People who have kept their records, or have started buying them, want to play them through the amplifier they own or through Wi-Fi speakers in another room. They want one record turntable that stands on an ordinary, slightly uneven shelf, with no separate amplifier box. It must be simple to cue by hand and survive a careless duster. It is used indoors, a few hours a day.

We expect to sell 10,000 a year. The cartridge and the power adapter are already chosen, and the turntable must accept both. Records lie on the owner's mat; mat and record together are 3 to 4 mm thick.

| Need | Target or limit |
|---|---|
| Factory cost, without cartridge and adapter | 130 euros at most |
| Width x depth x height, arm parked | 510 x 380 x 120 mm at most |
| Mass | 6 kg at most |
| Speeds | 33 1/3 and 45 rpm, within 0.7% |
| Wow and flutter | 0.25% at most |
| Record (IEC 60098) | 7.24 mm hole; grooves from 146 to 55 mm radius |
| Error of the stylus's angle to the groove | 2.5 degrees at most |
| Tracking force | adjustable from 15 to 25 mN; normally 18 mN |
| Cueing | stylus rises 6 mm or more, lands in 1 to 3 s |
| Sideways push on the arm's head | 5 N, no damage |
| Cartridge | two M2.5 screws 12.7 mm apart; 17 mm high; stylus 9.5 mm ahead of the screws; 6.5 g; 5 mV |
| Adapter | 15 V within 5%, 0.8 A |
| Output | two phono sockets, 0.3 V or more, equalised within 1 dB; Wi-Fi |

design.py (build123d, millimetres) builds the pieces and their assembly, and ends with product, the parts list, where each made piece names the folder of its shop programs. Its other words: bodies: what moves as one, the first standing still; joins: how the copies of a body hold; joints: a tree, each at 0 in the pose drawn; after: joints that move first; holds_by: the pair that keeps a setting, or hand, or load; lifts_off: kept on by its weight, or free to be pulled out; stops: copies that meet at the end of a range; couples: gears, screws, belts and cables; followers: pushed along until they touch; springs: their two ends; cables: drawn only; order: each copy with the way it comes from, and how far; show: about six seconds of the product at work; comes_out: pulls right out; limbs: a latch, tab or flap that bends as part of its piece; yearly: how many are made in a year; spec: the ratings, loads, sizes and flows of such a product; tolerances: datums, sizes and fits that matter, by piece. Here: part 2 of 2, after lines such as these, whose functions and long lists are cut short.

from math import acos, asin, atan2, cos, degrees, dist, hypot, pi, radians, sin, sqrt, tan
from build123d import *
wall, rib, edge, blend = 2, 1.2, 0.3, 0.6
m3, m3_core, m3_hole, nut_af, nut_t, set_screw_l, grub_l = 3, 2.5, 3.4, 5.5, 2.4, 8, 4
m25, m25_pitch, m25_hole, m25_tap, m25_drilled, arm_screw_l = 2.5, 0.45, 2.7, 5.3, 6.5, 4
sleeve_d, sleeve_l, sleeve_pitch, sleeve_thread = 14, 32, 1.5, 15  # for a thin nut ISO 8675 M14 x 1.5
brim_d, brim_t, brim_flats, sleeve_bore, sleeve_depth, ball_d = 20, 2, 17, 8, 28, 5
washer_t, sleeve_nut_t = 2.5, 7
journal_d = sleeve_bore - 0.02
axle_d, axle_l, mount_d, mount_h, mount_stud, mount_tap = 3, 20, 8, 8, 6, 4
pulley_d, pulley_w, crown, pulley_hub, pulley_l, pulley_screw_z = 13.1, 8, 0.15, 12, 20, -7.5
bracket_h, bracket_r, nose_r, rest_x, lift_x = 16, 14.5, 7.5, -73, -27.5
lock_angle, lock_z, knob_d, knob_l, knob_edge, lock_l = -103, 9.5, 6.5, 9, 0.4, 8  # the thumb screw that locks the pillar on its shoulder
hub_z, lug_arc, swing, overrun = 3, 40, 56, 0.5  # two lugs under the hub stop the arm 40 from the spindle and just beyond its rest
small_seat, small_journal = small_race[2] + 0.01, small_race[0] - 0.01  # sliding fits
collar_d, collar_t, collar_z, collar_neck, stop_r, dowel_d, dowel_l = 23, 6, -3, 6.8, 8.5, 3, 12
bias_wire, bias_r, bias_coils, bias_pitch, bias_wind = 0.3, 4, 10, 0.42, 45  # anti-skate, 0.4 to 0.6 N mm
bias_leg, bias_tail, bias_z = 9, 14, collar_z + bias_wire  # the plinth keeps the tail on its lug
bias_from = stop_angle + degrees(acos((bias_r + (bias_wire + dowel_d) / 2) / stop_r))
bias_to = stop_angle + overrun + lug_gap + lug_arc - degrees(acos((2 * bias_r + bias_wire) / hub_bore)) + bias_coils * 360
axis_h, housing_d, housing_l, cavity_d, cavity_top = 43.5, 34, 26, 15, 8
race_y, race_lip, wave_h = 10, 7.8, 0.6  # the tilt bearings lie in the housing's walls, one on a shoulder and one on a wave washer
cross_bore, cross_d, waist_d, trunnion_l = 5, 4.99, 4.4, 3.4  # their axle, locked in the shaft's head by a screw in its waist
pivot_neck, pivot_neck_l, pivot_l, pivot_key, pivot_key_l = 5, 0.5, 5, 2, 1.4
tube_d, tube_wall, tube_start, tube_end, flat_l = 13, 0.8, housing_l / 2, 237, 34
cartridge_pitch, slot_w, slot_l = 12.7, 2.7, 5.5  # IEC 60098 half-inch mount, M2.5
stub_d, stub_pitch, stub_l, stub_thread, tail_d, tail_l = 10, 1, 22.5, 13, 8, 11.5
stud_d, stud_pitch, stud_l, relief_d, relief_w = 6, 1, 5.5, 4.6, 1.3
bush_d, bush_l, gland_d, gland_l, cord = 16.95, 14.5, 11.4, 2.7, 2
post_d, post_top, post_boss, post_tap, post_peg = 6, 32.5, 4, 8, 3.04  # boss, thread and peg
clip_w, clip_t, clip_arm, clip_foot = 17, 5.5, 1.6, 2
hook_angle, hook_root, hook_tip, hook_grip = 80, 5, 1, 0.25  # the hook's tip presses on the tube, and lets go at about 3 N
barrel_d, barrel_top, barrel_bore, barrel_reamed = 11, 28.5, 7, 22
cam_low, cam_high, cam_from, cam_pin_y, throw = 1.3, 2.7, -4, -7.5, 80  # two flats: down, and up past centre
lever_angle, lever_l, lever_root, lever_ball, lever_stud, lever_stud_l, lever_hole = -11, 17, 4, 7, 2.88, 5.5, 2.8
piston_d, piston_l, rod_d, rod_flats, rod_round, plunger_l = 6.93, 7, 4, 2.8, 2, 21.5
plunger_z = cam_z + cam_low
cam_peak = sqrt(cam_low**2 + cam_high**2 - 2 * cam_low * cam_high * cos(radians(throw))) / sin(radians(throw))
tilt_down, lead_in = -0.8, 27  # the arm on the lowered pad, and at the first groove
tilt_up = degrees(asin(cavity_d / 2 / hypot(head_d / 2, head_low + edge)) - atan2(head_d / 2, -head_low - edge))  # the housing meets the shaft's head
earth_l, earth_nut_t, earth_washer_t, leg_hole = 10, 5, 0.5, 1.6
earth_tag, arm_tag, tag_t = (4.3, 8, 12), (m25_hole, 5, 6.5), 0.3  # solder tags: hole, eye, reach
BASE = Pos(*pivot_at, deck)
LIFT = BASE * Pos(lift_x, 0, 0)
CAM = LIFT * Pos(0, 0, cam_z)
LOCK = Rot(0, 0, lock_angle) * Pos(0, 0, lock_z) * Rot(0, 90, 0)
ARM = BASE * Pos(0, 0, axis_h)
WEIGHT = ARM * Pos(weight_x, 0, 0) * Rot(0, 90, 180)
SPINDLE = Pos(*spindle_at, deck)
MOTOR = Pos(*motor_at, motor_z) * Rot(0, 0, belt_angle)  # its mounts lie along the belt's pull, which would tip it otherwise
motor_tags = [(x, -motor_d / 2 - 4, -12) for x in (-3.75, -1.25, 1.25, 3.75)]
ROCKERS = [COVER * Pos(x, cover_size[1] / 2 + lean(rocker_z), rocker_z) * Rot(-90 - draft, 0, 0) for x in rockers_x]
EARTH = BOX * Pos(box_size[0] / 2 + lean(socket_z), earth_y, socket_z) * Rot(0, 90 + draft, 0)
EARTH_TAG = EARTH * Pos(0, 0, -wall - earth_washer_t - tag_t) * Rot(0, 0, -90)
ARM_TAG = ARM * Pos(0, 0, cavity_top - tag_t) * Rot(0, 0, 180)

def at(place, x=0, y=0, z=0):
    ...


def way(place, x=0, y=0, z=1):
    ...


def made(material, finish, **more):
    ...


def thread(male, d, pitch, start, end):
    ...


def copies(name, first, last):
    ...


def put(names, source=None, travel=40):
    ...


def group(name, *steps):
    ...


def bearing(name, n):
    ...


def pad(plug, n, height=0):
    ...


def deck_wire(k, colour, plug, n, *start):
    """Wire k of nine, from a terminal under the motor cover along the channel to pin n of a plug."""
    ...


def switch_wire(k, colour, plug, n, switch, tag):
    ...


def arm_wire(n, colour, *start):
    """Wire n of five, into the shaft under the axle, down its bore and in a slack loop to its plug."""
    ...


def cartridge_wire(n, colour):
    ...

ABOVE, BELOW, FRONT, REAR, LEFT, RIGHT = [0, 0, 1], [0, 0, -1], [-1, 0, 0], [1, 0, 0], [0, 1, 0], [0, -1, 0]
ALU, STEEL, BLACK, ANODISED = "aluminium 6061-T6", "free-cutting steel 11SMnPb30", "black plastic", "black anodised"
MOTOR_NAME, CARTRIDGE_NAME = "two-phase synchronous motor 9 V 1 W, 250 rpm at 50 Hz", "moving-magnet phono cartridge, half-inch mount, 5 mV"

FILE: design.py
pieces = {
    "Plinth": made("MDF", "gloss black paint"),
    "Foot": made("ABS", BLACK),
    "Bearing sleeve": made("brass C360", "brass"),
    "Spindle": made("stainless steel 420", "polished stainless steel"),
    "Sub platter": made("ABS", BLACK),
    "Pulley": made(ALU, ANODISED, threads=[thread(False, m3, 0.5, [axle_d / 2, 0, pulley_screw_z], [pulley_hub / 2, 0, pulley_screw_z])]),
    "Motor cover": made("ABS", BLACK),
    "Channel cover": made("PET", BLACK),
    "Electronics box": made("ABS", BLACK),
    "Main board": made("FR4", "green plastic"),
    "Arm base": made("PBT-GF30", BLACK),
    "Arm pillar": made(ALU, ANODISED),
    "Thumb screw": made("cold-heading steel C10C", "blackened steel", threads=[thread(True, 3, 0.5, [0, 0, 0], [0, 0, lock_l - 1])]),
    "Race spacer": made(ALU, "aluminium"),
    "Arm shaft": made(STEEL, "blackened steel"),
    "Stop collar": made(ALU, "aluminium"),
    "Bias spring": made("stainless spring steel 301", "stainless steel", flexible=True),
    "Pivot screw": made("cold-heading steel C10C", "blackened steel", threads=[thread(True, m25, m25_pitch, [0, 0, -pivot_l], [0, 0, -m25_pitch])]),
    "Bearing housing": made(ALU, ANODISED, threads=[thread(False, stud_d, stud_pitch, [housing_l / 2, 0, 0], [cavity_d / 2, 0, 0])]),
    "Arm tube": made("aluminium 3003-H14", ANODISED),  # bare under its screw, as the housing's threads are: this earths it
    "Finger lift": made("stainless spring steel 301", "blackened steel"),
    "Weight stub": made(ALU, ANODISED, threads=[thread(True, stub_d, stub_pitch, [0, 0, stub_l - stub_thread], [0, 0, stub_l]),
                                                thread(True, stud_d, stud_pitch, [0, 0, -stud_l], [0, 0, -relief_w])]),
    "Counterweight": made("stainless steel 303", "stainless steel"),
    "Weight bush": made("acetal (POM)", BLACK, threads=[thread(False, stub_d, stub_pitch, [0, 0, 0], [0, 0, bush_l - gland_l])]),
    "Rest post": made(ALU, ANODISED),
    "Arm clip": made("acetal (POM)", BLACK, flexible=True),
    "Cue cam": made(STEEL, "blackened steel"),
    "Cue lever": made("cold-heading steel C10C", "blackened steel"),
    "Lift plunger": made("brass C360", "black oxide"),
    "Lift spring": made("stainless steel 304", "stainless steel"),
    "Lift bar": made("PBT-GF30", BLACK),
    "Lift pad": made("rubber", "black rubber"),
    "Tilt axle": made(STEEL, "blackened steel", threads=[
        thread(False, m25, m25_pitch, [0, 0, i * (race_y + trunnion_l)], [0, 0, i * (race_y + trunnion_l - m25_tap)]) for i in (-1, 1)]),
    "Phono screen": made("steel DC01", "tin"),
}
product = {
    "name": "Belt-drive record turntable with glass platter",
    "yearly": 10000,
    "pieces": {
        **{name: {"folder": name.lower().replace(" ", "_"), **piece} for name, piece in pieces.items()},
        "Glass platter": {"bought": "float glass disc 300 x 10, hole 14, polished edges", "material": "glass", "finish": "clear green", "grams": 1760},
        "Belt": {"bought": "flat rubber drive belt 4 x 0.6, 345 long unstretched", "material": "rubber", "finish": "black rubber"},
        "Motor": {"bought": MOTOR_NAME, "finish": "zinc steel", "grams": 110},
        "Motor shaft": {"bought": MOTOR_NAME, "finish": "steel"},
        "Motor mount": {"bought": "anti-vibration bobbin 8 x 8, M3 male and female", "finish": "black rubber", "grams": 2,
                        "threads": [thread(True, 3, 0.5, [0, 0, 0], [0, 0, -mount_stud]), thread(False, 3, 0.5, [0, 0, mount_h], [0, 0, mount_h - mount_tap])]},
        "Cartridge": {"bought": CARTRIDGE_NAME, "finish": BLACK, "grams": 6,
                      "threads": [thread(False, 2.5, 0.45, [0, i * cartridge_pitch / 2, 0], [0, i * cartridge_pitch / 2, -6.5]) for i in (-1, 1)]},
        "Stylus": {"bought": CARTRIDGE_NAME, "finish": "#e6e0d2 plastic", "grams": 0.5},
        "Phono sockets": {"bought": "twin RCA socket, right angle, board mount", "finish": "nickel", "grams": 8},
        "Earth post": {"bought": "earth binding post M4", "finish": "nickel", "material": "brass", "threads": [thread(True, 4, 0.7, [0, 0, 0], [0, 0, -earth_l])]},
        "Sleeve nut": {"bought": "thin hexagon nut ISO 8675 M14 x 1.5", "finish": "zinc steel", "material": "mild steel S235",
                       "threads": [thread(False, sleeve_d, sleeve_pitch, [0, 0, 0], [0, 0, sleeve_nut_t])]},
        "Earth washer": {"bought": "serrated lock washer DIN 6798 A 4.3", "finish": "zinc steel", "material": "spring steel"},
        "Earth tag": {"bought": "solder tag M4", "finish": "tin", "material": "brass"},
        "Arm tag": {"bought": "solder tag M2.5", "finish": "tin", "material": "brass"},
        "Wave washer": {"bought": f"wave spring washer for a 9 mm bearing, 1.2 high when free, 5 N at {wave_h}", "finish": "steel", "material": "spring steel"},
        "Speed switch": {"bought": "snap-in rocker switch 21 x 15, on-off-on, single pole", "finish": BLACK, "grams": 4},
        **{name: {"bought": kind, "finish": "blackened steel"} for name, kind in {
            "Fixing screw": "TAPPING 3.5x16", "Motor screw": "ISO7045 M3x10", "Post screw": "ISO7045 M3x10", "Collar screw": "ISO4026 M3x8",
            "Weight screw": "ISO4026 M3x8", "Pulley screw": "ISO4026 M3x4", "Axle screw": "ISO4026 M3x4", "Bar screw": "ISO4026 M2x4",
            "Tube screw": "ISO7045 M2.5x4", "Tag screw": "ISO7045 M2.5x4"}.items()},
        **{name: {"bought": kind} for name, kind in {
            "Foot pad": "FOOT 34x2", "Sleeve washer": "ISO7089 M14", "Thrust ball": "BALL 5",
            "Power switch": "SWITCH rocker", "Board screw": "TAPPING 2.2x6.5", "Earth nut": "ISO10511 M4",
            "Pillar nut": "ISO4032 M3", "Motor nut": "ISO4032 M3", "Swing bearing outer": "BEARING 685", "Swing bearing inner": "BEARING 685",
            "Tilt bearing outer": "BEARING 684", "Tilt bearing inner": "BEARING 684", "Friction ring": "ORING 8x2"}.items()},
        **{name: {"bought": f"grooved pin {dowel_d} x {dowel_l}, ISO 8740", "material": STEEL, "finish": "steel"} for name in ("Stop pin", "Cam pin")},
        "Cartridge screw": {"bought": "ISO4762 M2.5x8", "finish": "stainless steel"},
    },
    "bodies": {
        "deck": [],
        "platter": ["Spindle-1", "Sub platter-1", "Glass platter-1"],
        "rotor": ["Motor shaft-1", "Pulley-1", "Pulley screw-1"],
        "shaft": ["Arm shaft-1", "Stop collar-1", "Collar screw-1", "Stop pin-1", *copies("Swing bearing inner", 1, 2),
                  "Tilt axle-1", "Axle screw-1", *copies("Tilt bearing inner", 1, 2), *copies("Pivot screw", 1, 2)],
        "arm": ["Bearing housing-1", "Arm tube-1", "Tube screw-1", "Arm tag-1", "Tag screw-1", "Finger lift-1", "Cartridge-1", "Stylus-1", "Weight stub-1",
                *copies("Cartridge screw", 1, 2), "Wave washer-1", *copies("Tilt bearing outer", 1, 2)],
        "weight": ["Counterweight-1", "Weight bush-1", "Friction ring-1", "Weight screw-1"],
        "cam": ["Cue cam-1", "Cam pin-1", "Cue lever-1"],
        "plunger": ["Lift plunger-1", "Lift bar-1", "Lift pad-1", "Bar screw-1"],
    },

    "joins": [
        *[[f"Foot pad-{n}", f"Foot-{n}", "glue"] for n in (1, 2, 3)],
        ["Sub platter-1", "Spindle-1", "press"], ["Glass platter-1", "Sub platter-1", "rests"],
        ["Phono sockets-1", "Main board-1", "solder"], ["Phono screen-1", "Main board-1", "solder"],
        ["Power switch-1", "Motor cover-1", "snap"], ["Speed switch-1", "Motor cover-1", "snap"],  # by their own clips, which are not drawn
        *[[f"Swing bearing outer-{n}", "Arm pillar-1", "glue"] for n in (1, 2)],
        *[[f"Swing bearing inner-{n}", "Arm shaft-1", "glue"] for n in (1, 2)],
        ["Axle screw-1", "Arm shaft-1", "glue"], ["Weight stub-1", "Bearing housing-1", "glue"],  # thread lock, here and in the next three lines
        *[[f"Motor {name}-{n}", f"Motor mount-{n}", "glue"] for name in ("screw", "nut") for n in (1, 2)],
        ["Pulley screw-1", "Pulley-1", "glue"], ["Collar screw-1", "Stop collar-1", "glue"], ["Weight screw-1", "Counterweight-1", "glue"],
        ["Post screw-1", "Rest post-1", "glue"], ["Bar screw-1", "Lift bar-1", "glue"], ["Sleeve nut-1", "Bearing sleeve-1", "glue"],
        ["Stylus-1", "Cartridge-1", "press"], ["Channel cover-1", "Plinth-1", "glue"],
        ["Stop pin-1", "Stop collar-1", "press"], ["Cam pin-1", "Cue cam-1", "press"], ["Cue lever-1", "Cue cam-1", "press"],
        ["Stop collar-1", "Arm shaft-1", "glue"], ["Arm clip-1", "Rest post-1", "press"], ["Lift pad-1", "Lift bar-1", "glue"],
    ],
    "joints": [
        {"name": "motor", "type": "hinge", "on": "deck", "moves": "rotor", "at": at(MOTOR), "axis": BELOW},
        {"name": "platter", "type": "hinge", "on": "deck", "moves": "platter", "at": at(SPINDLE), "axis": BELOW, "lifts_off": True},
        {"name": "swing", "type": "hinge", "on": "deck", "moves": "shaft", "at": at(ARM), "axis": BELOW, "range": [-overrun, swing], "after": {"cue": throw}},
        {"name": "tilt", "type": "hinge", "on": "shaft", "moves": "arm", "at": at(ARM), "axis": LEFT, "range": [tilt_down, tilt_up],
         "after": {"swing": lead_in}},  # once it is out of its clip
        {"name": "tracking", "type": "screw", "on": "arm", "moves": "weight", "at": at(WEIGHT), "axis": REAR, "pitch": stub_pitch,
         "range": [-360 * 2.5, 360 * 9], "comes_out": True, "holds_by": ["Friction ring-1", "Weight stub-1"]},
        {"name": "cue", "type": "hinge", "on": "deck", "moves": "cam", "at": at(CAM), "axis": LEFT, "range": [0, throw], "holds_by": ["Lift plunger-1", "Cue cam-1"]},
        {"name": "lift", "type": "slide", "on": "deck", "moves": "plunger", "at": at(LIFT, z=plunger_z), "axis": ABOVE, "range": [0, cam_peak - cam_low]},
    ],
    "stops": [
        *[{"joint": "swing", "at": end, "between": ["Stop pin-1", "Arm base-1"]} for end in (-overrun, swing)],
        *[{"joint": "cue", "at": end, "between": ["Cam pin-1", "Arm base-1"]} for end in (0, throw)],
        {"joint": "tilt", "at": tilt_down, "between": ["Arm tube-1", "Lift pad-1"]},
        {"joint": "tilt", "at": tilt_up, "between": ["Bearing housing-1", "Arm shaft-1"]},
    ],
    "couples": [{"follows": "platter", "drive": "motor", "between": ["Sub platter-1", "Pulley-1"], "belt": "Belt-1"}],
    "followers": [{"joint": "lift", "between": ["Lift plunger-1", "Cue cam-1"], "toward": -1},
                  {"joint": "tilt", "between": ["Arm tube-1", "Lift pad-1", "Arm clip-1"], "toward": -1},
                  {"joint": "hook", "between": ["hook", "Arm tube-1"], "toward": -1}],
    "limbs": [{"name": "hook", "of": "Arm clip-1", "box": [[-clip_t, -clip_w, hook_root], [clip_t, 1, 2 * tube_d]],
               "at": at(BASE, rest_x, (clip_arm - clip_w) / 2, post_top + hook_root), "axis": REAR, "range": [0, 6]}],
    "springs": [
        {"copy": "Lift spring-1", "from": ["plunger", at(LIFT, z=plunger_z + piston_l)], "to": ["deck", at(LIFT, z=barrel_top - wall)]},
        {"copy": "Bias spring-1", "from": ["deck", at(BASE * Rot(0, 0, bias_to), bias_r, bias_tail, bias_z + (bias_to - bias_from) / 360 * bias_pitch)],
         "to": ["shaft", at(BASE * Rot(0, 0, bias_from), bias_r, -bias_leg, bias_z)]},
    ],
    "cables": [  # all but the last end in plugs, which are not drawn
        *[deck_wire(n, colour, "motor", n, (at(MOTOR, *motor_tags[n]), RIGHT)) for n, colour in enumerate(("blue", "white", "yellow", "black"))],
        *[switch_wire(n, "red", "power", n, ROCKERS[0], n - 0.5) for n in range(2)],
        *[switch_wire(2 + n, "grey", "speed", n, ROCKERS[1], n - 1) for n in range(3)],
        *[cartridge_wire(n, colour) for n, colour in enumerate(("red", "green", "white", "blue"))],
        arm_wire(4, "black", (at(ARM_TAG, arm_tag[2] - 0.2), BELOW), (at(ARM, 0.2 - arm_tag[2], 1.5, 0), BELOW)),  # earths housing and tube
        {"d": 1.1, "finish": "black plastic", "through": [["deck", at(EARTH_TAG, earth_tag[2] - 1), FRONT], ["deck", pad("earth", 0), BELOW]]},
    ],
    "spec": {"size": [340, 460, 106], "volts": 15, "watts": 5, "rpm": 338},  # fed by a plug-in adapter
    "tolerances": {"Spindle": {"features": [{"at": [journal_d / 2, 0, -sleeve_depth], "size": [0, 0.009]}]},  # 0.01 to 0.03 of play
                   "Bearing sleeve": {"features": [{"at": [0, 0, -sleeve_depth / 2], "size": "H6"}]},
                   "Tilt axle": {"features": [{"at": [small_journal / 2, 0, i * (race_y + 1)], "size": "h6"} for i in (-1, 1)]}},
    "order": [  # wires go in with their pieces, oil with the ball, fluid with the plunger; the collar winds the bias spring
        put("Plinth-1"), put("Bearing sleeve-1", ABOVE), put("Sleeve washer-1", BELOW), put("Sleeve nut-1", BELOW),
        group("motor", put(["Motor-1", "Motor shaft-1"]), put("Pulley-1", ABOVE), put("Pulley screw-1", REAR),
              put(copies("Motor mount", 1, 2), ABOVE), put(copies("Motor nut", 1, 2), BELOW)),
        put("@motor", BELOW, 60), put(copies("Motor screw", 1, 2), ABOVE),
        group("shaft", put("Arm shaft-1"), put(bearing("Swing", 2), BELOW), put("Race spacer-1", BELOW), put(bearing("Swing", 1), BELOW)),
        group("pillar", put("Arm pillar-1"), put("@shaft", ABOVE)),
        group("collar", put("Stop collar-1"), put("Stop pin-1", ABOVE)),
        group("base", put("Arm base-1"), put("Rest post-1", ABOVE), put("Post screw-1", BELOW), put("Arm clip-1", ABOVE), put("Lift spring-1", BELOW), put("Lift plunger-1", BELOW),
              put("Cue cam-1", RIGHT), put("Cam pin-1", way(Rot(0, -throw / 2, 0), z=-1)), put("Cue lever-1", way(Rot(0, lever_angle - 90, 0))),
              put("Pillar nut-1", BELOW), put("@pillar", ABOVE), put("Thumb screw-1", way(LOCK)),
              put("Bias spring-1", BELOW), put("@collar", BELOW), put("Collar screw-1", REAR)),
        put("@base", ABOVE), put(copies("Fixing screw", 12, 14), ABOVE, 60), put("Lift bar-1", ABOVE), put("Bar screw-1", FRONT, 10), put("Lift pad-1", ABOVE),
        group("arm", put("Bearing housing-1"), put("Arm tag-1", BELOW), put("Tag screw-1", BELOW), put("Arm tube-1", FRONT), put("Tube screw-1", BELOW)),
        put("@arm", ABOVE), put("Tilt axle-1", RIGHT), put("Axle screw-1", REAR), put("Wave washer-1", LEFT),
        put(bearing("Tilt", 1), RIGHT), put("Pivot screw-1", RIGHT), put(bearing("Tilt", 2), LEFT), put("Pivot screw-2", LEFT), put("Weight stub-1", REAR),
        group("board", put("Main board-1"), put("Phono sockets-1", ABOVE), put("Phono screen-1", ABOVE)),
        group("box", put("Electronics box-1"), {"put": ["@board"], "path": [[-12, 0, 0], [0, 0, 40]]}, put(copies("Board screw", 1, 5), ABOVE),
              put("Earth post-1", way(EARTH)), *[{"put": [f"Earth {name}-1"], "path": [way(EARTH, z=-earth_l), [0, 0, 30]]} for name in ("washer", "tag", "nut")]),
        group("cover", put("Motor cover-1"), put(["Power switch-1", "Speed switch-1"], way(ROCKERS[0]))),
        put("Channel cover-1", BELOW), put("@box", BELOW), put("@cover", BELOW), put(copies("Foot", 1, 3), BELOW),
        put(copies("Fixing screw", 1, 11), BELOW, 50), put(copies("Foot pad", 1, 3), BELOW),
        group("spindle", put("Sub platter-1"), put("Spindle-1", BELOW)),
        put("Thrust ball-1", ABOVE), put("@spindle", ABOVE), put("Belt-1", ABOVE), put("Glass platter-1", ABOVE),
        put(["Cartridge-1", "Stylus-1"], BELOW, 10), put("Finger lift-1", ABOVE), put(copies("Cartridge screw", 1, 2), ABOVE),
        group("weight", put("Counterweight-1"), put("Friction ring-1", FRONT), put("Weight bush-1", FRONT), put("Weight screw-1", ABOVE)),
        put("@weight", REAR),
    ],
    "show": [
        {"move": {"cue": throw}, "seconds": 1},
        {"move": {"swing": lead_in}, "seconds": 1.5},  # out of the clip and along the raised pad
        {"move": {"cue": 0, "motor": 1500}, "seconds": 1},
        {"move": {"swing": 50, "motor": 6000}, "seconds": 3, "steady": True},
    ],
}
